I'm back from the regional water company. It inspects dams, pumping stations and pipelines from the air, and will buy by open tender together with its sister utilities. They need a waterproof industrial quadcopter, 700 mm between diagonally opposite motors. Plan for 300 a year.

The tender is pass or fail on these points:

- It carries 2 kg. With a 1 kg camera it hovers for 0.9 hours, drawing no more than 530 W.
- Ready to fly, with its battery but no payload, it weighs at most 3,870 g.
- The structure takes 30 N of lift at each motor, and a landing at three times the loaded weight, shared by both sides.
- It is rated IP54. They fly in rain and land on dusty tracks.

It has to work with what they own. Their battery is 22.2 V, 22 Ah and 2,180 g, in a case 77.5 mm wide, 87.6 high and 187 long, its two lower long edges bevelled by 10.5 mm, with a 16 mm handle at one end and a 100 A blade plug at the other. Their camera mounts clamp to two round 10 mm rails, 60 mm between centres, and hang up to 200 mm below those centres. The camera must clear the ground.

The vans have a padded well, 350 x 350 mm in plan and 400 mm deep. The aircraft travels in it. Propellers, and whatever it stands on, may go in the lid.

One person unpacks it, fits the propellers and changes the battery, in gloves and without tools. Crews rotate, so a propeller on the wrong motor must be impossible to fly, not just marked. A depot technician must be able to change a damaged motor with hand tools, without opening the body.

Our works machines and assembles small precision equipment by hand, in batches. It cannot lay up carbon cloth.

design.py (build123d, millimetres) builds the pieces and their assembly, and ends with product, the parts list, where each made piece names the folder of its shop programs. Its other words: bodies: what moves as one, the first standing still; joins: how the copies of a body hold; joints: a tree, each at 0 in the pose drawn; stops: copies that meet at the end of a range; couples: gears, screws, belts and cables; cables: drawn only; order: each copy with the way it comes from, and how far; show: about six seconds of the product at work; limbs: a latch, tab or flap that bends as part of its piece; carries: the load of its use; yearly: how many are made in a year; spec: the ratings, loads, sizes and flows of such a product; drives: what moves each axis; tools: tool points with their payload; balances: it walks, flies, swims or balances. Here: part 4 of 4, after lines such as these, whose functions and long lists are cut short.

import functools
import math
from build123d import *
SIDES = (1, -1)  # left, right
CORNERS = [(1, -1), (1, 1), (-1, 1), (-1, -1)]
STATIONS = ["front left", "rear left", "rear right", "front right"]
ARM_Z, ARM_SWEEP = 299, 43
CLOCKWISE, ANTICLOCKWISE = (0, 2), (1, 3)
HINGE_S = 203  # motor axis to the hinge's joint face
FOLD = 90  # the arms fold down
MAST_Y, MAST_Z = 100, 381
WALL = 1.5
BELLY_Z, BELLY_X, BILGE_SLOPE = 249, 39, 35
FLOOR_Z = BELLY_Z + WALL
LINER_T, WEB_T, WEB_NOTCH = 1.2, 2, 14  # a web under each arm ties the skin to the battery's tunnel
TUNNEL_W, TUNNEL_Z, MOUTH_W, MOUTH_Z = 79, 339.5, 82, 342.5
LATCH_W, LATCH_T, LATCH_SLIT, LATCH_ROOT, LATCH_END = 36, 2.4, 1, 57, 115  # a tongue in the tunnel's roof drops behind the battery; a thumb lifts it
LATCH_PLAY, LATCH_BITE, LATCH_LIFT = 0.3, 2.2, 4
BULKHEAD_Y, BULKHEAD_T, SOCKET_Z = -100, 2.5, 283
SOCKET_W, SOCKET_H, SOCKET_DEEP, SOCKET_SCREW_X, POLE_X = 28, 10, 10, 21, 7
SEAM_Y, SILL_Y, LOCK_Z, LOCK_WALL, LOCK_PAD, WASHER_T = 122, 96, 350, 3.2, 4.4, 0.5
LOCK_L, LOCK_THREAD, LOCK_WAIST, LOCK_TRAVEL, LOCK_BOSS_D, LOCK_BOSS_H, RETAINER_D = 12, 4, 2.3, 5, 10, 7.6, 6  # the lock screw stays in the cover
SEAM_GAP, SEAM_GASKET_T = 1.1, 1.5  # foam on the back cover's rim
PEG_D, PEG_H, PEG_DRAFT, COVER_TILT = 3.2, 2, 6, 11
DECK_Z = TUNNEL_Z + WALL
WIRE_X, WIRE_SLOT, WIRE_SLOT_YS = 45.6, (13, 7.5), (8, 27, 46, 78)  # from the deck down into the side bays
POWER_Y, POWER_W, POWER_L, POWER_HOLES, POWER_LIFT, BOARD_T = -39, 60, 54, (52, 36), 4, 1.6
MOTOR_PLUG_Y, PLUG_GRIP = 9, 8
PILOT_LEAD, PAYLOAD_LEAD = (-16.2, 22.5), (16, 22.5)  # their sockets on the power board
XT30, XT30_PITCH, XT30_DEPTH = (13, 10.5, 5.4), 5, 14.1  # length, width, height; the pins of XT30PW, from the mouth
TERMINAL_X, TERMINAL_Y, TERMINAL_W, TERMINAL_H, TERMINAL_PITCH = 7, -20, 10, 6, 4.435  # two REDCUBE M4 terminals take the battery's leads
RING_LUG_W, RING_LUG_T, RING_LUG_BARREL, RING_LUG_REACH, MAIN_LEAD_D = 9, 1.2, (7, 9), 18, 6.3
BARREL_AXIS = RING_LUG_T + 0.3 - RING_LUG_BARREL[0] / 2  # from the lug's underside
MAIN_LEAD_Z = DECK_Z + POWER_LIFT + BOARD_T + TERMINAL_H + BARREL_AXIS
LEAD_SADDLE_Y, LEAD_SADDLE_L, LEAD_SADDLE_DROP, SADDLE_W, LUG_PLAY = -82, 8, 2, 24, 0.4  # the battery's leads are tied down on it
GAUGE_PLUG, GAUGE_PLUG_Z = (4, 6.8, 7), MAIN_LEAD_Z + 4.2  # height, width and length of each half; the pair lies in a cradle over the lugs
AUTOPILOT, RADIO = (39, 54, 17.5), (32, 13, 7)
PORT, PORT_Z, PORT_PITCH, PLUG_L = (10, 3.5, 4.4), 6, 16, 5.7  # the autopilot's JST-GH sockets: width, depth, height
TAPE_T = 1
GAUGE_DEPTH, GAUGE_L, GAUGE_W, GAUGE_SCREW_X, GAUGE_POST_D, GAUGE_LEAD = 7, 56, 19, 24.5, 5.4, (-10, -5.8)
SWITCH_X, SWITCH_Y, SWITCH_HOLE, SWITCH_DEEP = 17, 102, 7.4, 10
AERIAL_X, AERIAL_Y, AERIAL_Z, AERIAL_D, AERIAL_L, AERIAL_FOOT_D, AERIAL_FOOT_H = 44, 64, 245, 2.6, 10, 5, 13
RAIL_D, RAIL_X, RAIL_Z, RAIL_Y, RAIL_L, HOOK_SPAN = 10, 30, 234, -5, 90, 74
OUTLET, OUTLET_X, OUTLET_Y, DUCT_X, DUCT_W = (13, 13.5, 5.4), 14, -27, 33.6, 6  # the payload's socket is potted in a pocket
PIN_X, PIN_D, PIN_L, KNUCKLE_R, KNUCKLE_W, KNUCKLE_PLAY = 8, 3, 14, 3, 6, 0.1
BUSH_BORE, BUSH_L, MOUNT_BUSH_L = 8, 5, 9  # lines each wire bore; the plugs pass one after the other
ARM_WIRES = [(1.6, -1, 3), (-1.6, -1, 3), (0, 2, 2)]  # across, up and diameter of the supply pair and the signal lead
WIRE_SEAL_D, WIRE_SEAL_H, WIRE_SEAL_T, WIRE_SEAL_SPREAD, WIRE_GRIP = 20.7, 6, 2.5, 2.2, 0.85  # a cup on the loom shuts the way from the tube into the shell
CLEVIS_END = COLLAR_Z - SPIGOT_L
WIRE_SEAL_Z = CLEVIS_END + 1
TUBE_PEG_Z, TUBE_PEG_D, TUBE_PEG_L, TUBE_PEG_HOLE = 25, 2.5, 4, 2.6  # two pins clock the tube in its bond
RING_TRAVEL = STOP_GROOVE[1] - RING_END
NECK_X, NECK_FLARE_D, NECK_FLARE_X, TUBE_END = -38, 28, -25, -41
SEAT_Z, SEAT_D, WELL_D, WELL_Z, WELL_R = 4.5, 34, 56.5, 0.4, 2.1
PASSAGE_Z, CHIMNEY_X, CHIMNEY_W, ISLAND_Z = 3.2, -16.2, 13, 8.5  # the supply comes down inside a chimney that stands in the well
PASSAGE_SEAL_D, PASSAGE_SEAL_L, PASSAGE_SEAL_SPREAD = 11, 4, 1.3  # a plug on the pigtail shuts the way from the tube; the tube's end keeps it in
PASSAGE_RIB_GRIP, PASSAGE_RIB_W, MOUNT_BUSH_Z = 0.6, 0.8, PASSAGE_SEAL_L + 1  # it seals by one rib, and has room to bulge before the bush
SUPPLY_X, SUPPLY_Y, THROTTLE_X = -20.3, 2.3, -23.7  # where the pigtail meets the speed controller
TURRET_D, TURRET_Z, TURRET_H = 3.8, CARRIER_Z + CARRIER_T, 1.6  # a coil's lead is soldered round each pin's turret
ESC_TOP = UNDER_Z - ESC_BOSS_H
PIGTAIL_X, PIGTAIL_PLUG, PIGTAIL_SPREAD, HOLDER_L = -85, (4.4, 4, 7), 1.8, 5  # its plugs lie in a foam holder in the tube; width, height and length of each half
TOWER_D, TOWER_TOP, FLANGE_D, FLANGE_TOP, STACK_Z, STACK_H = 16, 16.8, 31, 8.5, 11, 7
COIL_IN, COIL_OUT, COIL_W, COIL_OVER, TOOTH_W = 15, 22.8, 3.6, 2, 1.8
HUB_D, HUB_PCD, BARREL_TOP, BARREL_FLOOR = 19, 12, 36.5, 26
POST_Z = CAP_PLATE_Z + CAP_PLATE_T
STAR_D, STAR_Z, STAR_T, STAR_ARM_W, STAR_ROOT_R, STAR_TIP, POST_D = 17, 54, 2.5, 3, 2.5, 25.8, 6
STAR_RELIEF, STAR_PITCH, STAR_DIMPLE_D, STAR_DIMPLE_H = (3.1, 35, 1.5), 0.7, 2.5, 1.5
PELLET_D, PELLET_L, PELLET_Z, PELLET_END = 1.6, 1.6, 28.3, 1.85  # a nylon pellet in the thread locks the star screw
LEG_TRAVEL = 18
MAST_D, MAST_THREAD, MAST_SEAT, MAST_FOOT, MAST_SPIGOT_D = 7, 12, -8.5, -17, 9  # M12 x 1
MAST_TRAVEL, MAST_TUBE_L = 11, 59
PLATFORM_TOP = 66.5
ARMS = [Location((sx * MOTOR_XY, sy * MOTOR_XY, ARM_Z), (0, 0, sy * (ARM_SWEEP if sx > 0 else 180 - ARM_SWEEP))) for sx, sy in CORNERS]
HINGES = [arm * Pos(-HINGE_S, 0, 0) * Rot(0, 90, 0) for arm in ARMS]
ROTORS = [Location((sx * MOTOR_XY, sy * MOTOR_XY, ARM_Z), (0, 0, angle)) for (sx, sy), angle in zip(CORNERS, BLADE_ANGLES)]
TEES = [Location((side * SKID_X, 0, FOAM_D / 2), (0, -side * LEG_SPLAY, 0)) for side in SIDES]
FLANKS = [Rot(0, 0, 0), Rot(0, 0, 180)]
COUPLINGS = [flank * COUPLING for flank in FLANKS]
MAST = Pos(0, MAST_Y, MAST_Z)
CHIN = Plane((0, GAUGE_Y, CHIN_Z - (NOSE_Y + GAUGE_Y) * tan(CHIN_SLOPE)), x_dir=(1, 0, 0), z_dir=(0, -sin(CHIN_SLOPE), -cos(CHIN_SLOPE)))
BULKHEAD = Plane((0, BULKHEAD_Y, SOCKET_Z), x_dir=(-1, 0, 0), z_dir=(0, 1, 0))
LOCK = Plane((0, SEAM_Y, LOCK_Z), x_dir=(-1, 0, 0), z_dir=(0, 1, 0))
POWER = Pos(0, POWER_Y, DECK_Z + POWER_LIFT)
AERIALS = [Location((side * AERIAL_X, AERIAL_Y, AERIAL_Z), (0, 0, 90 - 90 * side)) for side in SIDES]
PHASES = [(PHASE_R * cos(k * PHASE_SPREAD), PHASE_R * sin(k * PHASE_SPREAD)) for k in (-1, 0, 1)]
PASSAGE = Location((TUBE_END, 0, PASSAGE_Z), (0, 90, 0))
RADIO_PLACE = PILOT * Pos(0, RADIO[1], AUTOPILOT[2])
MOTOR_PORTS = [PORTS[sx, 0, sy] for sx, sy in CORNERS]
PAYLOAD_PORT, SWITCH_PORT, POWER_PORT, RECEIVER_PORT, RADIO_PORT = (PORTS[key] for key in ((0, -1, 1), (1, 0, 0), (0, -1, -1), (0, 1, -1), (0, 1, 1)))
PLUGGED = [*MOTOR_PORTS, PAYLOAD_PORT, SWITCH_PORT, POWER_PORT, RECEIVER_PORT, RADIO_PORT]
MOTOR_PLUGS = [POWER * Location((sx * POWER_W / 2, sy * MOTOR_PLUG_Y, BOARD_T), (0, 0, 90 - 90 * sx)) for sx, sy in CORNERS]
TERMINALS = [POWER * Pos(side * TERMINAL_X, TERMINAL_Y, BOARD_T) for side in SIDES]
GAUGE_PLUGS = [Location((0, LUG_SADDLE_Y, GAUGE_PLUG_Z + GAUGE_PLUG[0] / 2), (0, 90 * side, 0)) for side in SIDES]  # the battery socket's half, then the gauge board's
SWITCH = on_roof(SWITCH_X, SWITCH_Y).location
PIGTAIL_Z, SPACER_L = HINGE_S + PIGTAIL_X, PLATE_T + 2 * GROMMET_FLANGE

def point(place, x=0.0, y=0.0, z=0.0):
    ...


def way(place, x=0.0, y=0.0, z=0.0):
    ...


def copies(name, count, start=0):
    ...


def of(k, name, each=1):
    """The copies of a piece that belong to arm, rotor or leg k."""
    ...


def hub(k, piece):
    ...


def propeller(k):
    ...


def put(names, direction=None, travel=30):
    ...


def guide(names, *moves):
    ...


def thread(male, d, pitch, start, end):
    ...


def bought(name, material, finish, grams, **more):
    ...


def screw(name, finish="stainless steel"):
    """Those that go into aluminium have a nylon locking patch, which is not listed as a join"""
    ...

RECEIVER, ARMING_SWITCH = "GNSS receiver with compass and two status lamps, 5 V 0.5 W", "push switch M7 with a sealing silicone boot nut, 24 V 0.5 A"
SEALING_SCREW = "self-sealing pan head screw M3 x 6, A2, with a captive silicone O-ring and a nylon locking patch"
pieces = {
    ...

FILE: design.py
    "Circlip": bought("shaft circlip DIN 471 6 x 0.7, stainless, groove 5.7 x 0.8", "stainless spring steel 301", "stainless steel", 0.14, flexible=True),
    **{f"{place} bush": bought("nylon sleeve 9 x 8 x 5", "PA6", "white plastic", 0.08) for place in ("Clevis", "Tongue")},
    "Mount bush": bought("nylon sleeve 9 x 8 x 9", "PA6", "white plastic", 0.14),
    "Mast bush": bought("nylon sleeve 4 x 3 x 12", "PA6", "white plastic", 0.08),
    "Base bush": bought("nylon sleeve 5 x 4 x 7.5", "PA6", "white plastic", 0.06),
    "Stop ring": bought("round wire snap ring 20.2 x 0.8", "stainless spring steel 301", "stainless steel", 0.25, flexible=True),
    "Hinge pin": bought("hardened dowel pin 3 m6 x 14, stainless C1, ISO 8734", "stainless steel 420", "stainless steel", 0.76),
    **{f"{place} O-ring": {"bought": f"ORING {size}", "material": "rubber NBR"} for place, size in (("Arm", "24x1.5"), ("Leg", "17.5x1"), ("Mast", "10.5x1"))},
    "Battery": bought("smart lithium-ion battery 6S 22.2 V 22 Ah, 100 A, in a hard case, with protection board, thermistors and switched output", "PC-ABS", "dark grey plastic", 2180),
    "Battery socket": bought("blade battery connector 100 A with 4 signal contacts, floating panel socket", "PA6", "black plastic", 14),
    "Main terminal": bought("REDCUBE THR screw terminal 74650094, M4, 85 A lasting", "brass", "tin", 4.6, threads=[thread(False, 4, 0.7, TERMINAL_H, 0)]),
    "Main lug": bought("crimp ring terminal 8 AWG, M4, in heat-shrink sleeve", "copper", "tin", 3),
    "Terminal washer": bought("conical spring washer DIN 6796 M4, 4.3 x 9 x 1, 1.3 high when free", "stainless spring steel 301", "stainless steel", 0.38),
    "Lead tie": bought("cable tie 3.6 x 140, nylon, 180 N", "PA6", "black plastic", 0.4, flexible=True),
    "Gauge plug": bought("keyed and latched wire-to-wire connector, 4 poles, 1.25 pitch", "PA6", "white plastic", 0.2),
    "Motor socket": bought("XT30PW board socket 30 A", "PA6", "yellow plastic", 1.3),
    "Motor plug": bought("XT30U plug 30 A", "PA6", "yellow plastic", 1),
    "Payload socket": bought("XT30(2+2) socket, 15 A with two signal contacts", "PA6", "black plastic", 1.6),
    "Supply plug": bought("gold bullet connector 3 mm, 40 A, in heat-shrink sleeve; plus has the socket on the live side, minus the pin", "brass", "black plastic", 0.45),
    "Signal plug": bought("keyed wire-to-wire connector, 2 poles, 1.25 pitch", "PA6", "white plastic", 0.1),
    "Phase pin": bought("gold bullet pin 3 mm, 40 A, for moulding in, with a solder turret", "brass", "gold", 0.85),
    "Phase socket": bought("gold bullet socket 3 mm, 40 A, for boards", "brass", "gold", 0.22),
    "Autopilot plug": bought("JST-GH plug, keyed and latched", "PA6", "white plastic", 0.15),
    "Autopilot": bought("autopilot with gyros, accelerometers and barometer, 5 V 2.5 W", "PC-ABS", "dark grey plastic", 39),
    "Radio": bought("2.4 GHz diversity radio receiver, 5 V 0.5 W", "ABS", "black plastic", 5),
    "Aerial": bought("2.4 GHz sleeve aerial with an elbow foot", "PVC", "black plastic", 0.8),
    "Satellite receiver": bought(RECEIVER, "ASA", "#34363b plastic", 35),
    "Receiver lamp": bought(RECEIVER, "PC", "#d8dade plastic", 0.5),
    "Arming switch": bought(ARMING_SWITCH, "PA6", "black plastic", 2.2, threads=[thread(True, 7, 0.75, 3, -WALL)]),
    "Switch nut": bought(ARMING_SWITCH, "nickel brass", "black rubber", 1.1, threads=[thread(False, 7, 0.75, 0, 3.2)]),
    "Button cap": bought("rubber key cap 11 for a tact switch", "rubber EPDM", "black rubber", 0.25),
    "Light pipe": bought("light pipe 4 x 6", "PC", "clear", 0.07),
    "Damper": bought("rubber grommet for a 6 mm hole, 6 x 4, 1.5 mm panel", "rubber", "black rubber", 0.23, flexible=True),
    "Lock screw": bought("captive knurled thumb screw M3 x 12 with a nylon locking patch, head 12 x 7.5", "stainless steel 303", "stainless steel", 3.6, threads=[thread(True, 3, 0.5, LOCK_THREAD - LOCK_L, -LOCK_L)]),
    "Lock retainer": bought("nylon retaining washer for an M3 captive screw", "PA6", "white plastic", 0.015, flexible=True),
    "Lock washer": {"bought": "NYLON M3"},
    **{f"{place} insert": {"bought": f"INSERT {size}"} for place, size in (("Lock", "M3x4"), ("Hook", "M3x4"), ("Board", "M3x4"), ("Plate", "M3x3"), ("Connector", "M3x6"), ("Cover", "M2.5x4"))},
    "Plate spacer": bought("brass spacer 4.2 x 3.2 x 4.5", "brass", "nickel", 0.22),
    "Pod sleeve": bought("stainless spacer 3.8 x 2.7 x 2", "stainless steel 304", "stainless steel", 0.09),
    "Connector screw": bought("shoulder screw 4 x 6, M3, 12.9", "steel", "blackened steel", 1.7, threads=[thread(True, 3, 0.5, -1.5, -7)]),
    "Washer": screw("ISO7089 M3"),
    "Screw M2.5x6": screw("ISO7380 M2.5x6"),
    "Screw M3x5": screw("ISO7380 M3x5"),
    "Hatch screw": screw("ISO7380 M2.5x8"),
    "Plate screw": screw("ISO7380 M3x8"),
    "Terminal screw": screw("ISO7380 M4x8"),
    "Clamp screw": screw("ISO7380 M2.5x6"),
    "Pod screw": screw("ISO7380 M2.5x8"),
    "Socket screw": screw("ISO7380 M2.5x14"),
    "Mount screw": screw("ISO7380 M3x5", "blackened steel"),
    "Motor screw": bought(SEALING_SCREW, "stainless steel 304", "stainless steel", 0.75, threads=[thread(True, 3, 0.5, 0, -6)]),
    "Screw O-ring": bought(SEALING_SCREW, "silicone", "red rubber", 0.007),
    "Rail screw": screw("ISO7380 M2.5x10"),
    "Hook screw": screw("ISO7380 M3x8"),
    "Barrel screw": screw("ISO4762 M3x8", "blackened steel"),
    "Propeller screw": screw("ISO4762 M2x8"),
    "Tube peg": screw("ISO2338 2.5x4", "blackened steel"),
    "Root pin": screw("ISO2338 3x6"),
    "Gauge screw": screw("TAPPING 2.2x6.5"),
}

ABOVE, BELOW, AHEAD, BEHIND = (0, 0, 1), (0, 0, -1), (0, -1, 0), (0, 1, 0)
OUTSIDE, INSIDE = list(CHIN.z_dir), list(-CHIN.z_dir)
RING_TURN = 360 * RING_TRAVEL  # pitch 1
LOCK_TURN = 360 * LOCK_TRAVEL / 0.5
COVER_TRAVEL, BATTERY_TRAVEL, PROP_TRAVEL = 250, 215, 8
STAR_TURN = round(360 * (POST_Z - STAR_TIP) / STAR_PITCH)
SILL = [0, SILL_Y + SEAM_GAP, FLOOR_Z]

bodies = {"frame": []}
joints, joins, couples, stops, drives = [], [], [], [], []

# The shell with its inserts; each is knurled and melted into its hole
order = [put("Shell-1"), put(copies("Cover insert", 4, 4) + copies("Hook insert", 4), BELOW), put(copies("Cover insert", 4) + copies("Board insert", 4) + copies("Plate insert", 4), ABOVE, 60)]
order += [put("Lock insert-1", BEHIND), put(copies("Connector insert", 2), BEHIND, 240)]
inserts = [name for place, count in (("Cover", 8), ("Hook", 4), ("Board", 4), ("Plate", 4), ("Connector", 2), ("Lock", 1)) for name in copies(f"{place} insert", count)]
joins += [[name, "Shell-1", "press"] for name in inserts]

# Gauge and battery socket, through the battery's tunnel. The gauge's lead is plugged into its board beforehand; each lead goes in first, and up the nose to the hatch
order += [put("Gauge window-1", OUTSIDE), put(copies("Light pipe", 4), OUTSIDE), put("Button cap-1", OUTSIDE), guide("Gauge board-1", (0, 3.9, 6), (0, 0, 25), (0, 260, 0)), put(copies("Gauge screw", 2), INSIDE, 140)]
order += [put("Battery socket-1", BEHIND, 240), put(copies("Connector screw", 2), BEHIND, 240)]
order += [{"group": "mast base", "steps": [put("Mast base-1"), put("Base bush-1", BELOW)]}, put("@mast base", ABOVE), guide("Arming switch-1", way(SWITCH, z=-6), (0, -45, 0), (0, 0, 50)), put("Switch nut-1", way(SWITCH, z=1))]
order += [put(copies("Aerial", 2), BELOW), put("Breather-1", BELOW), guide("Payload socket-1", (-15, 0, 0), (0, 0, -30))]
joins += [[name, "Shell-1", "glue"] for name in [*copies("Light pipe", 4), *copies("Aerial", 2), "Gauge window-1", "Button cap-1", "Breather-1", "Mast base-1", "Payload socket-1", "Hatch gasket-1"]]

# Each clevis is bonded in with its loom in the seal; the loom's plugs go in first, and up through the deck
for k, hinge in enumerate(HINGES):
    n = k + 1
    order += [{"group": f"clevis {n}", "steps": [put(f"Clevis-{n}"), put(f"Wire seal-{n}", way(hinge, z=-1))]}, put(f"@clevis {n}", way(hinge, z=1), 45), put(f"Root pin-{n}", BELOW)]
    joins += [[f"Wire seal-{n}", f"Clevis-{n}", "press"], [f"Clevis-{n}", "Shell-1", "glue"], [f"Root pin-{n}", "Shell-1", "glue"]]

# Payload mount
order += [put(copies("Gimbal hook", 4), BELOW), put(copies("Hook screw", 4), BELOW), put(copies("Payload rail", 2), AHEAD, 100)]
order += [put(of(k, "Rail screw", 2), (side, 0, 0)) for k, side in enumerate(SIDES)]
joins += [[name, f"Payload rail-{k + 1}", "clamp"] for k in range(2) for name in of(k, "Gimbal hook", 2)]

# Power board and autopilot, through the hatch
order += [{"group": "power board", "steps": [put("Power board-1"), put(copies("Motor socket", 4) + copies("Main terminal", 2), ABOVE)]}, guide("@power board", (0, 0, 4), (0, 8, 0), (0, 0, 60)), put(copies("Screw M3x5", 4), ABOVE, 50)]
order += [guide(copies("Main lug", 2), (0, 0, 8), (0, 10, 0), (0, 0, 40)), put(copies("Terminal washer", 2), ABOVE, 40), put(copies("Terminal screw", 2), ABOVE, 40), {"put": ["Lead tie-1"], "in_place": "tied"}]
# The gauge's two plugs are mated above the open hatch, and clipped into their cradle
order += [{"group": "gauge plugs", "steps": [put("Gauge plug-1"), put("Gauge plug-2", (-1, 0, 0))]}, guide("@gauge plugs", (0, 0, 7), (0, 10, 0), (0, 0, 40))]
joins += [["Lead tie-1", "Shell-1", "tie"]] + [[name, "Shell-1", "snap"] for name in copies("Gauge plug", 2)]
order += [guide(f"Motor plug-{k + 1}", (sx * 7, 0, 0), (0, 0, 6), (-sx * 20, 0, 0), (0, 0, 50)) for k, (sx, _) in enumerate(CORNERS)]

order += [{"group": "autopilot", "steps": [put("Autopilot plate-1"), *(put(copies(name, count), ABOVE) for name, count in (("Damper", 4), ("Plate spacer", 4), ("Autopilot tape", 1), ("Autopilot", 1), ("Radio", 1)))]}]
order += [put("@autopilot", ABOVE, 50), put(copies("Washer", 4), ABOVE, 50), put(copies("Plate screw", 4), ABOVE, 50)]
order += [guide(f"Autopilot plug-{k + 1}", way(port, x=PLUG_L), (0, 0, 50)) for k, port in enumerate(PLUGGED)]
joins += [[name, "Power board-1", "solder"] for name in copies("Motor socket", 4) + copies("Main terminal", 2)]
# Plugs are pushed on by hand, and held by their sprung pins or latches
joins += [[f"Motor plug-{k + 1}", f"Motor socket-{k + 1}", "press"] for k in range(4)] + [[name, "Autopilot-1", "press"] for name in copies("Autopilot plug", len(PLUGGED))]
joins += [["Autopilot tape-1", "Autopilot plate-1", "glue"], ["Autopilot-1", "Autopilot tape-1", "glue"], ["Radio-1", "Autopilot-1", "glue"]]  # the radio is taped on too

# Arms, motors and propellers
for k, station in enumerate(STATIONS):
    n, arm, hinge = k + 1, ARMS[k], HINGES[k]
    hand = -1 if k in CLOCKWISE else 1  # of the star screw's thread
    outward, inward, left, right = way(arm, x=1), way(arm, x=-1), way(arm, y=1), way(arm, y=-1)
    fixed = ["Tongue", "Tongue bush", "Mount bush", "Stop ring", "Arm tube", "Motor mount", "Clamp screw", "Motor base", "Stator", "Winding", "Phase carrier", "Phase seal", "Passage seal", "Lead liner",
             "Speed controller", "Light cover", "Pod gasket", "Pod vent", "Plug holder"]
    pairs = ["Tube peg", "Mount screw", "Bearing outer ring", "Thermal pad", "Pod sleeve", "Pod screw", "Signal plug"]
    motor_screws = of(k, "Motor screw", 4) + of(k, "Screw O-ring", 4)
    bodies[f"{station} arm"] = [f"{name}-{n}" for name in fixed] + [copy for name in pairs for copy in of(k, name, 2)] + motor_screws + of(k, "Supply plug", 4) + of(k, "Phase pin", 3) + of(k, "Phase socket", 3)
    bodies[f"{station} ring"] = [f"Arm ring-{n}"]
    bodies[f"{station} rotor"] = [*(f"{name}-{n}" for name in ("Bell", "Magnet ring", "Motor shaft", "Shim", "Circlip")), *of(k, "Bearing inner ring", 2), *of(k, "Barrel screw", 2), hub(k, "barrel")]
    bodies[f"{station} propeller"] = [hub(k, "seat"), propeller(k), f"Cap plate-{n}", *of(k, "Propeller screw", 4)]
    bodies[f"{station} star"] = [hub(k, "star screw"), f"Lock pellet-{n}"]
    joints += [
        {"name": f"{station} fold", "type": "hinge", "on": "frame", "moves": f"{station} arm", "at": point(hinge, x=PIN_X), "axis": left, "range": [0, FOLD], "after": {f"{station} ring.turn": RING_TURN}, "holds_by": [f"Arm ring-{n}", f"Clevis-{n}"]},
        {"name": f"{station} ring", "type": "turn-slide", "on": f"{station} arm", "moves": f"{station} ring", "at": point(hinge), "axis": outward, "range": {"slide": [0, RING_TRAVEL], "turn": [0, RING_TURN]}},
        {"name": f"{station} rotor", "type": "hinge", "on": f"{station} arm", "moves": f"{station} rotor", "at": point(arm, z=STACK_Z), "axis": [0, 0, 1]},
        {"name": f"{station} star", "type": "screw", "on": f"{station} rotor", "moves": f"{station} star", "at": point(arm, z=PELLET_Z), "axis": [0, 0, 1], "pitch": hand * STAR_PITCH, "range": sorted([0, hand * STAR_TURN]), "comes_out": True},
        {"name": f"{station} propeller", "type": "slide", "on": f"{station} rotor", "moves": f"{station} propeller", "at": point(arm, z=BARREL_TOP), "axis": [0, 0, 1], "range": [0, PROP_TRAVEL], "comes_out": True,
         "after": {f"{station} star": hand * STAR_TURN}, "holds_by": [hub(k, "star screw"), f"Cap plate-{n}"]},
    ]
    # A ring leaves its thread after some seven turns and slides the rest of its way; so do those of the legs and the mast
    couples += [{"follows": f"{station} ring.slide", "drive": f"{station} ring.turn", "ratio": 1 / 360, "between": [f"Clevis-{n}", f"Arm ring-{n}"]}]
    stops += [{"joint": f"{station} ring.slide", "at": RING_TRAVEL, "between": [f"Arm ring-{n}", f"Stop ring-{n}"]}]
    stops += [{"joint": f"{station} fold", "at": angle, "between": [f"Tongue-{n}", f"Clevis-{n}"]} for angle in (0, FOLD)]
    # 340 KV gives 0.028 N m an ampere: 14 A lasting; the speed controller holds the peak to 23 A, at which the propeller turns 5,500 rpm
    drives += [{"joint": f"{station} rotor", "by": [f"Stator-{n}", f"Magnet ring-{n}"], "rated": 0.4, "peak": 0.65, "speed": 33000}]
    lower, upper = ([f"Bearing {ring} ring-{2 * k + j}" for ring in ("outer", "inner")] for j in (1, 2))
    joins += [[f"Hinge pin-{n}", f"Clevis-{n}", "press"], [f"Arm tube-{n}", f"Tongue-{n}", "glue"], [f"Motor mount-{n}", f"Arm tube-{n}", "clamp"], [f"Stator-{n}", f"Motor base-{n}", "glue"]]
    joins += [[f"Magnet ring-{n}", f"Bell-{n}", "glue"], [f"Motor shaft-{n}", f"Bell-{n}", "press"]]
    joins += [[f"Circlip-{n}", f"Motor shaft-{n}", "snap"], [f"Stop ring-{n}", f"Tongue-{n}", "snap"]]
    joins += [[outer, f"Motor base-{n}", "press"] for outer, _ in (lower, upper)] + [[inner, f"Motor shaft-{n}", "press"] for _, inner in (lower, upper)]  # the inner rings are a push fit, and the shim is picked to take up the end play
    joins += [[name, f"Tongue-{n}", "glue"] for name in of(k, "Tube peg", 2)] + [[f"Lock pellet-{n}", hub(k, "star screw"), "press"]]
    joins += [[f"{place} bush-{n}", f"{piece}-{n}", "glue"] for place, piece in (("Clevis", "Clevis"), ("Tongue", "Tongue"), ("Mount", "Motor mount"))]
    joins += [[pad, f"Motor mount-{n}", "glue"] for pad in of(k, "Thermal pad", 2)]  # they cling by their own tack until the board clamps them
    joins += [[f"Phase carrier-{n}", f"Motor base-{n}", "glue"]] + [join for pin in of(k, "Phase pin", 3) for join in ([f"Phase carrier-{n}", pin, "overmould"], [pin, f"Phase seal-{n}", "press"])]
    joins += [[socket, f"Speed controller-{n}", "solder"] for socket in of(k, "Phase socket", 3)]
    joins += [[pin, socket, "press"] for pin, socket in zip(of(k, "Phase pin", 3), of(k, "Phase socket", 3))]
    joins += [[f"{piece}-{n}", f"Motor mount-{n}", "press"] for piece in ("Phase seal", "Passage seal", "Lead liner")]
    joins += [[f"Pod gasket-{n}", f"Light cover-{n}", "glue"], [f"Pod vent-{n}", f"Light cover-{n}", "glue"], [f"Plug holder-{n}", f"Arm tube-{n}", "press"]]
    plugs = of(k, "Supply plug", 4) + of(k, "Signal plug", 2)
    joins += [[plug, f"Plug holder-{n}", "press"] for plug in plugs]
    order += [
        put(f"Arm O-ring-{n}", outward), put(f"Clevis bush-{n}", outward),
        {"group": f"{station} motor", "steps": [
            put(f"Motor base-{n}"), put(upper, ABOVE), put([f"Stator-{n}", f"Winding-{n}"], ABOVE),
            # The coils' leads are soldered to the pins from the open side, and the joints varnished, before the bell goes on
            {"group": f"{station} pins", "steps": [put(of(k, "Phase pin", 3)), put(f"Phase carrier-{n}", BELOW)]}, put(f"@{station} pins", BELOW),
            # A tube anvil backs the upper bearing's inner ring through the empty lower seat as the shaft goes in
            {"group": f"{station} bell", "steps": [put(f"Bell-{n}"), put(f"Motor shaft-{n}", ABOVE), put(f"Magnet ring-{n}", BELOW)]}, put(f"@{station} bell", ABOVE),
            # The lower bearing is pressed on both rings at once, with the base screwed to the nest by its flange and an anvil set against the shaft's head
            put(lower, BELOW), put(f"Shim-{n}", BELOW), put(f"Circlip-{n}", BELOW), put(hub(k, "barrel"), ABOVE), put(of(k, "Barrel screw", 2), ABOVE)]},
        {"group": f"{station} tube", "steps": [put(f"Tongue-{n}"), put(f"Tongue bush-{n}", inward), put(f"Arm tube-{n}", outward, 40), put(f"Tube peg-{2 * k + 1}", left), put(f"Tube peg-{2 * k + 2}", right)]},
        put(f"@{station} tube", outward, 40), put(f"Hinge pin-{n}", left), put(f"Arm ring-{n}", outward, 190), put(f"Stop ring-{n}", outward, 140),
        {"group": f"{station} controller", "steps": [put(f"Speed controller-{n}"), put(of(k, "Phase socket", 3), BELOW)]},
        {"group": f"{station} light cover", "steps": [put(f"Light cover-{n}"), put(f"Pod gasket-{n}", ABOVE), put(f"Pod vent-{n}", BELOW)]},
        {"group": f"{station} pod", "steps": [
            put(f"Motor mount-{n}"), put(f"Mount bush-{n}", inward, 45), put(f"Lead liner-{n}", BELOW), put(f"@{station} motor", ABOVE), put(motor_screws, BELOW), put(f"Phase seal-{n}", BELOW),
            # The pigtail's bare ends go through liner and bush as the controller is offered up; the seal is pushed along them, and then they get their plugs
            put(of(k, "Thermal pad", 2), BELOW), put(f"@{station} controller", BELOW), put(f"Passage seal-{n}", inward, 40),
            put(f"@{station} light cover", BELOW), put(of(k, "Pod sleeve", 2), BELOW), put(of(k, "Pod screw", 2), BELOW)]},
        # Drawn straight, the loom's plugs stand 15 out of the tube and the pigtail's 28 out of the sleeve. They are mated there, and go in ahead of the pod
        {"group": f"{station} plugs", "steps": [put(f"Plug holder-{n}"), put(plugs[::2], outward), put(plugs[1::2], inward)]},
        put([f"@{station} plugs", f"@{station} pod"], outward, 60), put(f"Mount screw-{2 * k + 1}", left), put(f"Mount screw-{2 * k + 2}", right), put(f"Clamp screw-{n}", left),
    ]

# Legs: the ring is captive between the plug and the band, and jacks the leg out
for k, side in enumerate(("left", "right")):
    n, coupling = k + 1, COUPLINGS[k]
    up, down = way(coupling, z=1), way(coupling, z=-1)
    bodies[f"{side} leg"] = [*(f"{name}-{n}" for name in ("Leg plug", "Leg band", "Leg tube", "Tee", "Skid tube")), f"Clamp screw-{n + 4}", *of(k, "Foam sleeve", 2)]
    bodies[f"{side} leg ring"] = [f"Leg ring-{n}"]
    joints += [
        {"name": f"{side} leg", "type": "slide", "on": "frame", "moves": f"{side} leg", "at": point(coupling), "axis": down, "range": [0, LEG_TRAVEL], "comes_out": True, "lifted": True, "holds_by": [f"Leg ring-{n}", f"Leg socket-{n}"]},
        {"name": f"{side} leg ring", "type": "hinge", "on": f"{side} leg", "moves": f"{side} leg ring", "at": point(coupling), "axis": down, "range": [0, 360 * LEG_TRAVEL], "lifted": True},
    ]
    couples += [{"follows": f"{side} leg", "drive": f"{side} leg ring", "ratio": 1 / 360, "between": [f"Leg socket-{n}", f"Leg ring-{n}"]}]
    joins += [[f"Leg socket-{n}", "Shell-1", "glue"]]  # bedded in a soft sealant, which keeps the rain out of the screw holes and can be peeled off
    joins += [[f"Leg plug-{n}", f"Leg tube-{n}", "glue"], [f"Leg band-{n}", f"Leg tube-{n}", "press"], [f"Tee-{n}", f"Leg tube-{n}", "clamp"], [f"Skid tube-{n}", f"Tee-{n}", "glue"]]
    joins += [[foam_sleeve, f"Skid tube-{n}", "press"] for foam_sleeve in of(k, "Foam sleeve", 2)]  # foam and bands are stretched on by hand
    order += [
        guide(f"Backing plate-{n}", way(FLANKS[k], x=-15), (0, 160, 0)), put(f"Leg socket-{n}", way(FLANKS[k], x=1)), put(of(k, "Socket screw", 4), way(FLANKS[k], x=1)), put(f"Leg O-ring-{n}", down),
        {"group": f"{side} leg", "steps": [
            put(f"Leg tube-{n}"), put(f"Leg band-{n}", up), put(f"Leg ring-{n}", up), put(f"Leg plug-{n}", up), put(f"Tee-{n}", down), put(f"Clamp screw-{n + 4}", way(TEES[k], x=1)),
            put(f"Skid tube-{n}", AHEAD, 170), put(f"Foam sleeve-{2 * k + 1}", BEHIND, 150), put(f"Foam sleeve-{2 * k + 2}", AHEAD, 150)]},
        put(f"@{side} leg", down),
    ]

# Mast, covers, battery and propellers
bodies["mast"] = ["Mast plug-1", "Mast bush-1", "Mast band-1", "Mast tube-1", "Mast platform-1", "Receiver tape-1", "Satellite receiver-1", *copies("Receiver lamp", 2)]
bodies.update({"mast ring": ["Mast ring-1"], "battery": ["Battery-1"], "back cover": ["Back cover-1", "Cover gasket-1", "Battery pad-1"], "lock screw": ["Lock screw-1", "Lock washer-1", "Lock retainer-1"]})
joints += [
    {"name": "mast", "type": "slide", "on": "frame", "moves": "mast", "at": point(MAST), "axis": [0, 0, 1], "range": [0, MAST_TRAVEL], "comes_out": True, "holds_by": ["Mast ring-1", "Mast base-1"]},
    {"name": "mast ring", "type": "hinge", "on": "mast", "moves": "mast ring", "at": point(MAST), "axis": [0, 0, 1], "range": [0, 360 * MAST_TRAVEL]},
    # The cover tilts until its toes are off their pegs, and is then drawn back
    {"name": "back cover", "type": "turn-slide", "on": "frame", "moves": "back cover", "at": SILL, "axis": [0, 1, 0], "about": [-1, 0, 0], "range": {"slide": [0, COVER_TRAVEL], "turn": [0, COVER_TILT]}, "comes_out": True,
     "after": {"lock screw.turn": LOCK_TURN, "back cover.turn": COVER_TILT}, "holds_by": ["Lock screw-1", "Lock insert-1"]},
    {"name": "lock screw", "type": "turn-slide", "on": "back cover", "moves": "lock screw", "at": point(LOCK.location), "axis": [0, 1, 0], "range": {"slide": [0, LOCK_TRAVEL], "turn": [0, LOCK_TURN]}},
    {"name": "battery", "type": "slide", "on": "frame", "moves": "battery", "at": [0, 0, SOCKET_Z], "axis": [0, 1, 0], "range": [0, BATTERY_TRAVEL], "comes_out": True,
     "after": {"lock screw.turn": LOCK_TURN, "back cover.turn": COVER_TILT, "back cover.slide": COVER_TRAVEL, "battery latch": LATCH_LIFT}},
]
latch_half = (LATCH_W + LATCH_SLIT) / 2
limbs = [{"name": "battery latch", "of": "Shell-1", "box": [[-latch_half, LATCH_ROOT, TUNNEL_Z - 2 * LATCH_BITE], [latch_half, LATCH_END + LATCH_SLIT / 2, MOUTH_Z + 2 * LATCH_T]],
          "at": [0, LATCH_ROOT, TUNNEL_Z + LATCH_T / 2], "axis": [1, 0, 0], "range": [0, LATCH_LIFT]}]
couples += [{"follows": "lock screw.slide", "drive": "lock screw.turn", "ratio": 0.5 / 360, "between": ["Lock insert-1", "Lock screw-1"]}]
stops += [{"joint": "lock screw.slide", "at": LOCK_TRAVEL, "between": ["Lock retainer-1", "Back cover-1"]}]
joins += [["Lock retainer-1", "Lock screw-1", "press"]]
couples += [{"follows": "mast", "drive": "mast ring", "ratio": 1 / 360, "between": ["Mast base-1", "Mast ring-1"]}]
joins += [["Mast tube-1", "Mast plug-1", "glue"], ["Mast tube-1", "Mast platform-1", "glue"], ["Mast band-1", "Mast plug-1", "press"], ["Mast bush-1", "Mast plug-1", "glue"], ["Base bush-1", "Mast base-1", "glue"], ["Receiver tape-1", "Mast platform-1", "glue"], ["Satellite receiver-1", "Receiver tape-1", "glue"], ["Battery pad-1", "Back cover-1", "glue"], ["Cover gasket-1", "Back cover-1", "glue"]]
order += [
    {"group": "mast", "steps": [put("Mast plug-1"), put("Mast bush-1", BELOW), *(put(f"{name}-1", ABOVE) for name in ("Mast ring", "Mast band", "Mast tube", "Mast platform", "Receiver tape")),
                               put(["Satellite receiver-1", *copies("Receiver lamp", 2)], ABOVE)]}, put("Mast O-ring-1", ABOVE), put("@mast", ABOVE),
    put("Hatch gasket-1", ABOVE), put("Hatch-1", ABOVE), put(copies("Hatch screw", 4), ABOVE),
    put("Belly cover-1", BELOW, 50), put(copies("Screw M2.5x6", 4), BELOW, 40),
    put("Battery-1", BEHIND, BATTERY_TRAVEL),
    {"group": "back cover", "steps": [put("Back cover-1"), put(["Battery pad-1", "Cover gasket-1"], AHEAD, 50), put("Lock retainer-1", AHEAD)]},
    {**put("@back cover", BEHIND, 60), "turn": {"at": SILL, "axis": [-1, 0, 0], "angle": COVER_TILT}},
    put("Lock washer-1", BEHIND), put("Lock screw-1", BEHIND),  # the first time it is driven home, it passes through its retainer
]
for k, station in enumerate(STATIONS):
    order += [{"group": f"{station} propeller", "steps": [put(hub(k, "seat")), put(propeller(k), ABOVE), put(f"Cap plate-{k + 1}", ABOVE), put(of(k, "Propeller screw", 4), ABOVE)]}, put(f"@{station} propeller", ABOVE)]
    order += [{"group": f"{station} star", "steps": [put(hub(k, "star screw")), put(f"Lock pellet-{k + 1}", way(ROTORS[k], x=1))]}, put(f"@{station} star", ABOVE)]


# Electrics
# 22.2 V, 56 A lasting and 95 A in bursts: battery > blade socket > 8 AWG pair > two 85 A screw terminals > shunt on the power board.
# Each motor: XT30 > 16 AWG pair through stub, hinge and tube > bullet plugs in the tube > pigtail > speed controller (six 80 V FETs) > three bullet pins on the motor > coil leads.
#   The controller reads its own shunt and holds the current to 23 A, and less when its thermistor is hot.
#   No brakes or encoders: the controller senses the phases' back voltage. It also lights the four lamps under the light cover.
# Throttle: autopilot > signal lead and its plug in the tube > speed controller, which stops the motor when the signal is lost.
# 5 V, 1.5 A, from the power board: autopilot, and through it the radio and the satellite receiver.
# 12 V, 3 A, from a fused 4 A converter on the power board: payload socket, whose two signal contacts go to the autopilot.
# Gauge board: 3.3 V, 20 mA, from the battery's management board by its four signal contacts and a plug under the hatch; its button switches the battery's output, and so cuts every drive.
# Arming switch: lead to the autopilot, which gives no throttle until it is pressed; the radio has a kill command.
def lead(d, jacket, *stations):
    """A cable through stations (body, point, direction); without a jacket it is enamelled wire."""
    return {"d": d, "finish": f"{jacket} plastic" if jacket else "copper", "through": [[body, [round(v, 2) for v in at], [round(v, 3) for v in Vector(*along).normalized()]] for body, at, along in stations]}


def on_frame(*stations):
    return [("frame", at, along) for at, along in stations]


def from_port(port, across=0.0):
    return point(port, PLUG_L - PORT[1], across), way(port, x=1)


TWISTS, TWIST_R, TWIST_RUN_IN = 3, 6.3, 8  # loose twists in each tube give the loom 59 of slack, which the fold (16) or the drawing out of its plugs takes up
PIGTAIL_TWIST_R = 4  # one more stows 9 of the pigtail


def twisted(body, hinge, start, end, radius, first, turns, rise=0.0):
    """Stations of a wire that winds along an arm's tube from the angle first on, about a line that rises towards its end."""
    quarters, length = 4 * turns, end - start - 2 * TWIST_RUN_IN
    places = [hinge * Location((-rise * k / quarters, 0, start + TWIST_RUN_IN + length * k / quarters), (0, 0, first + 90 * k)) for k in range(1, quarters)]
    return [(body, point(place, radius), way(place, 0, 2 * math.pi * turns * radius, length)) for place in places]


COIL_LEAD_D = 1.5  # the winding's own enamelled wire, 1.7 mm2, tinned at its end and varnished with the joint
COIL_LEADS = [(21, -60, 75), (19, 45, -25), (21, 60, -75)]  # radius and angle at which each leaves the winding, and its heading at the turret
_, OUTLET_SLOT_Y, ARM_SLOT_Y, AERIAL_SLOT_Y = WIRE_SLOT_YS
cables = []
for k, ((sx, sy), station) in enumerate(zip(CORNERS, STATIONS)):
    arm, hinge, body, outward = ARMS[k], HINGES[k], f"{station} arm", way(ARMS[k], x=1)

    def along_arm(wire, colour, deck, slot_y, pad):
        """The loom from the deck down the side bay and out to its plug, and the pigtail from there to the speed controller."""
        y, z, d = wire
        bay = [((sx * WIRE_X, slot_y, TUNNEL_Z), BELOW), ((sx * WIRE_X, slot_y, ARM_Z + 24 + 2 * z), BELOW)]
        beside_web = (point(hinge, -z - y, -sx * sy * (WEB_T + 1.5), CLEVIS_END - WEB_NOTCH), way(hinge, 0.4, 0, 1))
        sealed = [beside_web] + [(point(hinge, -z * WIRE_SEAL_SPREAD, y * WIRE_SEAL_SPREAD, WIRE_SEAL_Z + along), outward) for along in (-3, WIRE_SEAL_H)]
        first, plug_l = math.degrees(math.atan2(y, -z)), PIGTAIL_PLUG[2]
        slack = twisted(body, hinge, TUBE_PEG_Z - 5, PIGTAIL_Z - plug_l, TWIST_R, first, TWISTS)
        stowed = twisted(body, hinge, PIGTAIL_Z + plug_l, HINGE_S + TUBE_END, PIGTAIL_TWIST_R, first, 1, PASSAGE_Z)
        near, far = ((body, point(hinge, -z * PIGTAIL_SPREAD, y * PIGTAIL_SPREAD, PIGTAIL_Z + end * plug_l), outward) for end in (-1, 1))
        hinged = [("frame", point(hinge, -z, y, -9), outward), (body, point(hinge, -z, y, 9), outward), (body, point(hinge, -z, y, TUBE_PEG_Z - 5), outward)]
        passage = [(body, point(arm * PASSAGE, -z * PASSAGE_SEAL_SPREAD, y * PASSAGE_SEAL_SPREAD, along), outward) for along in (0, MOUNT_BUSH_Z + MOUNT_BUSH_L)]
        return [lead(d, colour, *on_frame(*deck, *bay, *sealed), *hinged, *slack, near), lead(d, colour, far, *stowed, *passage, (body, *pad))]

    for pole, colour, wire in zip(SIDES, ("red", "black"), ARM_WIRES):
        start = point(MOTOR_PLUGS[k], PLUG_GRIP, -XT30_PITCH / 2 * pole, XT30[2] / 2)
        slot_y, lane = sy * ARM_SLOT_Y - 2.5 * pole * sx, (sx * (WIRE_X + 1.7 * pole * sx), DECK_Z + 9)
        deck = [(start, (sx, 0, 0))] + [((lane[0], y, lane[1]), BEHIND) for y in (start[1] + 12, slot_y - 10) if sy > 0]
        cables += along_arm(wire, colour, deck, slot_y, (point(arm, SUPPLY_X, SUPPLY_Y * pole, ESC_TOP), way(arm, 1, 0, -2)))
    port, slot_y = MOTOR_PORTS[k], sy * ARM_SLOT_Y + 5.2 * sy
    lane = [((sx * WIRE_X, y, DECK_Z + 14), AHEAD) for y in (0, slot_y + 9) if sy < 0] or [((sx * (WIRE_X - 7), slot_y - 5, DECK_Z + 13), (sx, 0.5, 0))]
    cables += along_arm(ARM_WIRES[2], "white", [from_port(port), *lane], slot_y, (point(arm, THROTTLE_X, 0, ESC_TOP), BELOW))
    for pin, (r, angle, heading) in zip(PHASES, COIL_LEADS):
        coil, turret = arm * Rot(0, 0, angle) * Pos(r, 0, STACK_Z - COIL_OVER), arm * Location((*pin, TURRET_Z + TURRET_H / 2), (0, 0, heading))
        cables += [lead(COIL_LEAD_D, None, (body, point(coil), way(coil, 0, -math.copysign(1, angle), -0.4)), (body, point(turret, -TURRET_D / 2), way(turret, x=1)))]

for place, side, colour in zip(TERMINALS, SIDES, ("black", "red")):
    tied = [((side * TERMINAL_X, LEAD_SADDLE_Y - LEAD_SADDLE_L, MAIN_LEAD_Z), BEHIND), (point(place, 0, -RING_LUG_REACH, TERMINAL_H + BARREL_AXIS), BEHIND)]
    cables += [lead(MAIN_LEAD_D, colour, *on_frame((point(BULKHEAD.location, -side * POLE_X, 0, -8), AHEAD), ((side * POLE_X, -128, SOCKET_Z + 21), ABOVE), ((side * POLE_X, -128, 322), ABOVE), ((side * TERMINAL_X, -100, MAIN_LEAD_Z - 1), (0, 1, 0.15)), *tied))]

# The payload's two leads go down a side bay, and under the hood to their socket
outlet = [((WIRE_X, TUNNEL_Z), BELOW), ((WIRE_X, 270), BELOW), ((DUCT_X + 4, FLOOR_Z + 4), (-1, 0, -1)), ((OUTLET_X + OUTLET[0], BELLY_Z - OUTLET[2] / 2), (-1, 0, -0.2))]
for d, colour, y, deck in (
        (2.5, "red", -OUTLET_SLOT_Y - 2, [(point(POWER, *PAYLOAD_LEAD, BOARD_T + 9), ABOVE), ((24, -19, DECK_Z + 22), (1, -0.4, 0)), ((WIRE_X - 8, -24, DECK_Z + 15), (1, -0.4, -0.5))]),
        (1.5, "grey", -OUTLET_SLOT_Y + 3, [from_port(PAYLOAD_PORT), ((18, -7, DECK_Z + 13), (1, 0, 0)), ((36, -16, DECK_Z + 11), (1, -1, -0.2))])):
    cables += [lead(d, colour, *on_frame(*deck, *(((x, y, z), along) for (x, z), along in outlet)))]

# The leads of battery socket and gauge board each hang in a bight in the nose, which lets their plugs be lifted out of the hatch
for x, colour in zip((-1.5, -0.5, 0.5, 1.5), ("red", "black", "yellow", "white")):
    from_socket = [(point(BULKHEAD.location, -x, 0, -BULKHEAD_T - 2), AHEAD), ((x, -113, SOCKET_Z + 9), ABOVE), ((x + 12, -113, 306), (0.5, -0.3, 1))]
    from_gauge = [(point(CHIN.location, GAUGE_LEAD[0] + x, -GAUGE_W / 2, 1.5 - GAUGE_DEPTH), -CHIN.y_dir), ((x - 13, -106, 269), ABOVE), ((x - 17, -116, 287), (-0.3, -0.7, 1))]
    for side, plug, start in zip(SIDES, GAUGE_PLUGS, (from_socket, from_gauge)):
        bight = [((x + 26 * side, -131, 322), ABOVE), ((x + 22 * side, -105, 349), (0, 1, 0.5)), ((x + 18 * side, LEAD_SADDLE_Y - 2, GAUGE_PLUG_Z + 1), BEHIND)]
        cables += [lead(1, colour, *on_frame(*start, *bight, (point(plug, 0, 1.25 * x * side, GAUGE_PLUG[2]), (-side, 0, 0))))]

cables += [
    lead(2.5, "grey", *on_frame((point(POWER, *PILOT_LEAD, BOARD_T + 6), ABOVE), ((-15, -10, DECK_Z + 24), (0.3, 1, 0)), ((-10, -8, DECK_Z + 16), (0.3, 0, -1)), from_port(POWER_PORT)[:1] + (BEHIND,))),  # the loop leaves the plate free on its dampers
    lead(1.5, "grey", *on_frame(from_port(RADIO_PORT), ((8, 64, DECK_Z + 19), ABOVE), (point(RADIO_PLACE, 8, RADIO[1] / 2, RADIO[2] / 2), AHEAD))),
    lead(2.5, "black", *on_frame(from_port(RECEIVER_PORT), ((-18, 68, 350), (-1, 0.6, 0)), ((-32, 84, 348), BEHIND), ((-16, MAST_Y, 350), (1, 0, 0)), (point(MAST, z=MAST_FOOT - 3), ABOVE)),
         ("mast", point(MAST, z=-6), ABOVE), ("mast", point(MAST, z=PLATFORM_TOP + TAPE_T), ABOVE)),  # with a loop that lets the mast be laid down
]
for side, colour in zip(SIDES, ("red", "black")):
    cables += [lead(1.2, colour, *on_frame((point(SWITCH, side, 0, -SWITCH_DEEP), way(SWITCH, z=-1)), ((SWITCH_X + side, 86, 350), AHEAD), ((30 + side, 58, 357), AHEAD), ((31 + side, 38, 357), AHEAD), (from_port(SWITCH_PORT, -side)[0], (-1, 0, 0))))]
for place, side in zip(AERIALS, SIDES):
    coax = [(point(RADIO_PLACE, side * RADIO[0] / 2, 0, RADIO[2] / 2), (side, 0, 0)), ((side * 27, 52, 360), (side * 0.3, 1, -0.8)), ((side * 38, AERIAL_SLOT_Y - 4, 349), (side, 0.8, -0.3)), ((side * WIRE_X, AERIAL_SLOT_Y, TUNNEL_Z), BELOW),
            ((side * AERIAL_X, AERIAL_SLOT_Y, ARM_Z), BELOW), (point(place, z=AERIAL_FOOT_H), BELOW)]
    cables += [lead(1.2, "grey", *on_frame(*coax)), lead(0.5, "light grey", *on_frame((point(place, AERIAL_L, 0, AERIAL_D), (side, 0, 0)), (point(place, AERIAL_L + 17, 0, AERIAL_D - 5), (side, 0, -0.6))))]


def rotors(turns):
    return {f"{station} rotor": 360 * turns * (-1 if k in CLOCKWISE else 1) for k, station in enumerate(STATIONS)}


def arms(joint, value):
    return {f"{station} {joint}": value for station in STATIONS}


def folded(pair):
    return {f"{station} fold": FOLD * (k in pair) for k, station in enumerate(STATIONS)}


product = {
    "name": "Waterproof industrial quadcopter",
    "yearly": 300,
    "pieces": pieces,
    "bodies": bodies,
    "joins": joins,
    "joints": joints,
    "limbs": limbs,
    "stops": stops,
    "couples": couples,
    "drives": drives,
    "tools": [{"on": "Payload rail-1", "at": [0, RAIL_Y, RAIL_Z], "payload_kg": 2}],
    "balances": True,  # it flies
    "cables": cables,
    "order": order,
    "carries": [{"on": copies("Payload rail", 2), "newtons": 20}],
    "show": [
        {"move": arms("ring.turn", RING_TURN), "seconds": 0.5},
        {"move": folded(CLOCKWISE), "seconds": 0.6},
        {"move": folded(ANTICLOCKWISE), "seconds": 0.7},
        {"move": arms("fold", 0), "seconds": 0.6},
        {"move": arms("ring.turn", 0), "seconds": 0.5},
        {"light": True, "seconds": 0.3},
        {"move": rotors(1), "seconds": 1},
        {"move": rotors(9), "seconds": 2.5, "steady": True},
    ],
    "spec": {"grams": 3870, "volts": 22.2, "watts": 530, "ip": 54, "run_hours": 0.9,
             "loads": [{"on": f"Motor mount-{k + 1}", "newtons": 30, "way": [0, 0, 1], "at": point(ARMS[k], z=SEAT_Z)} for k in range(4)]},
}
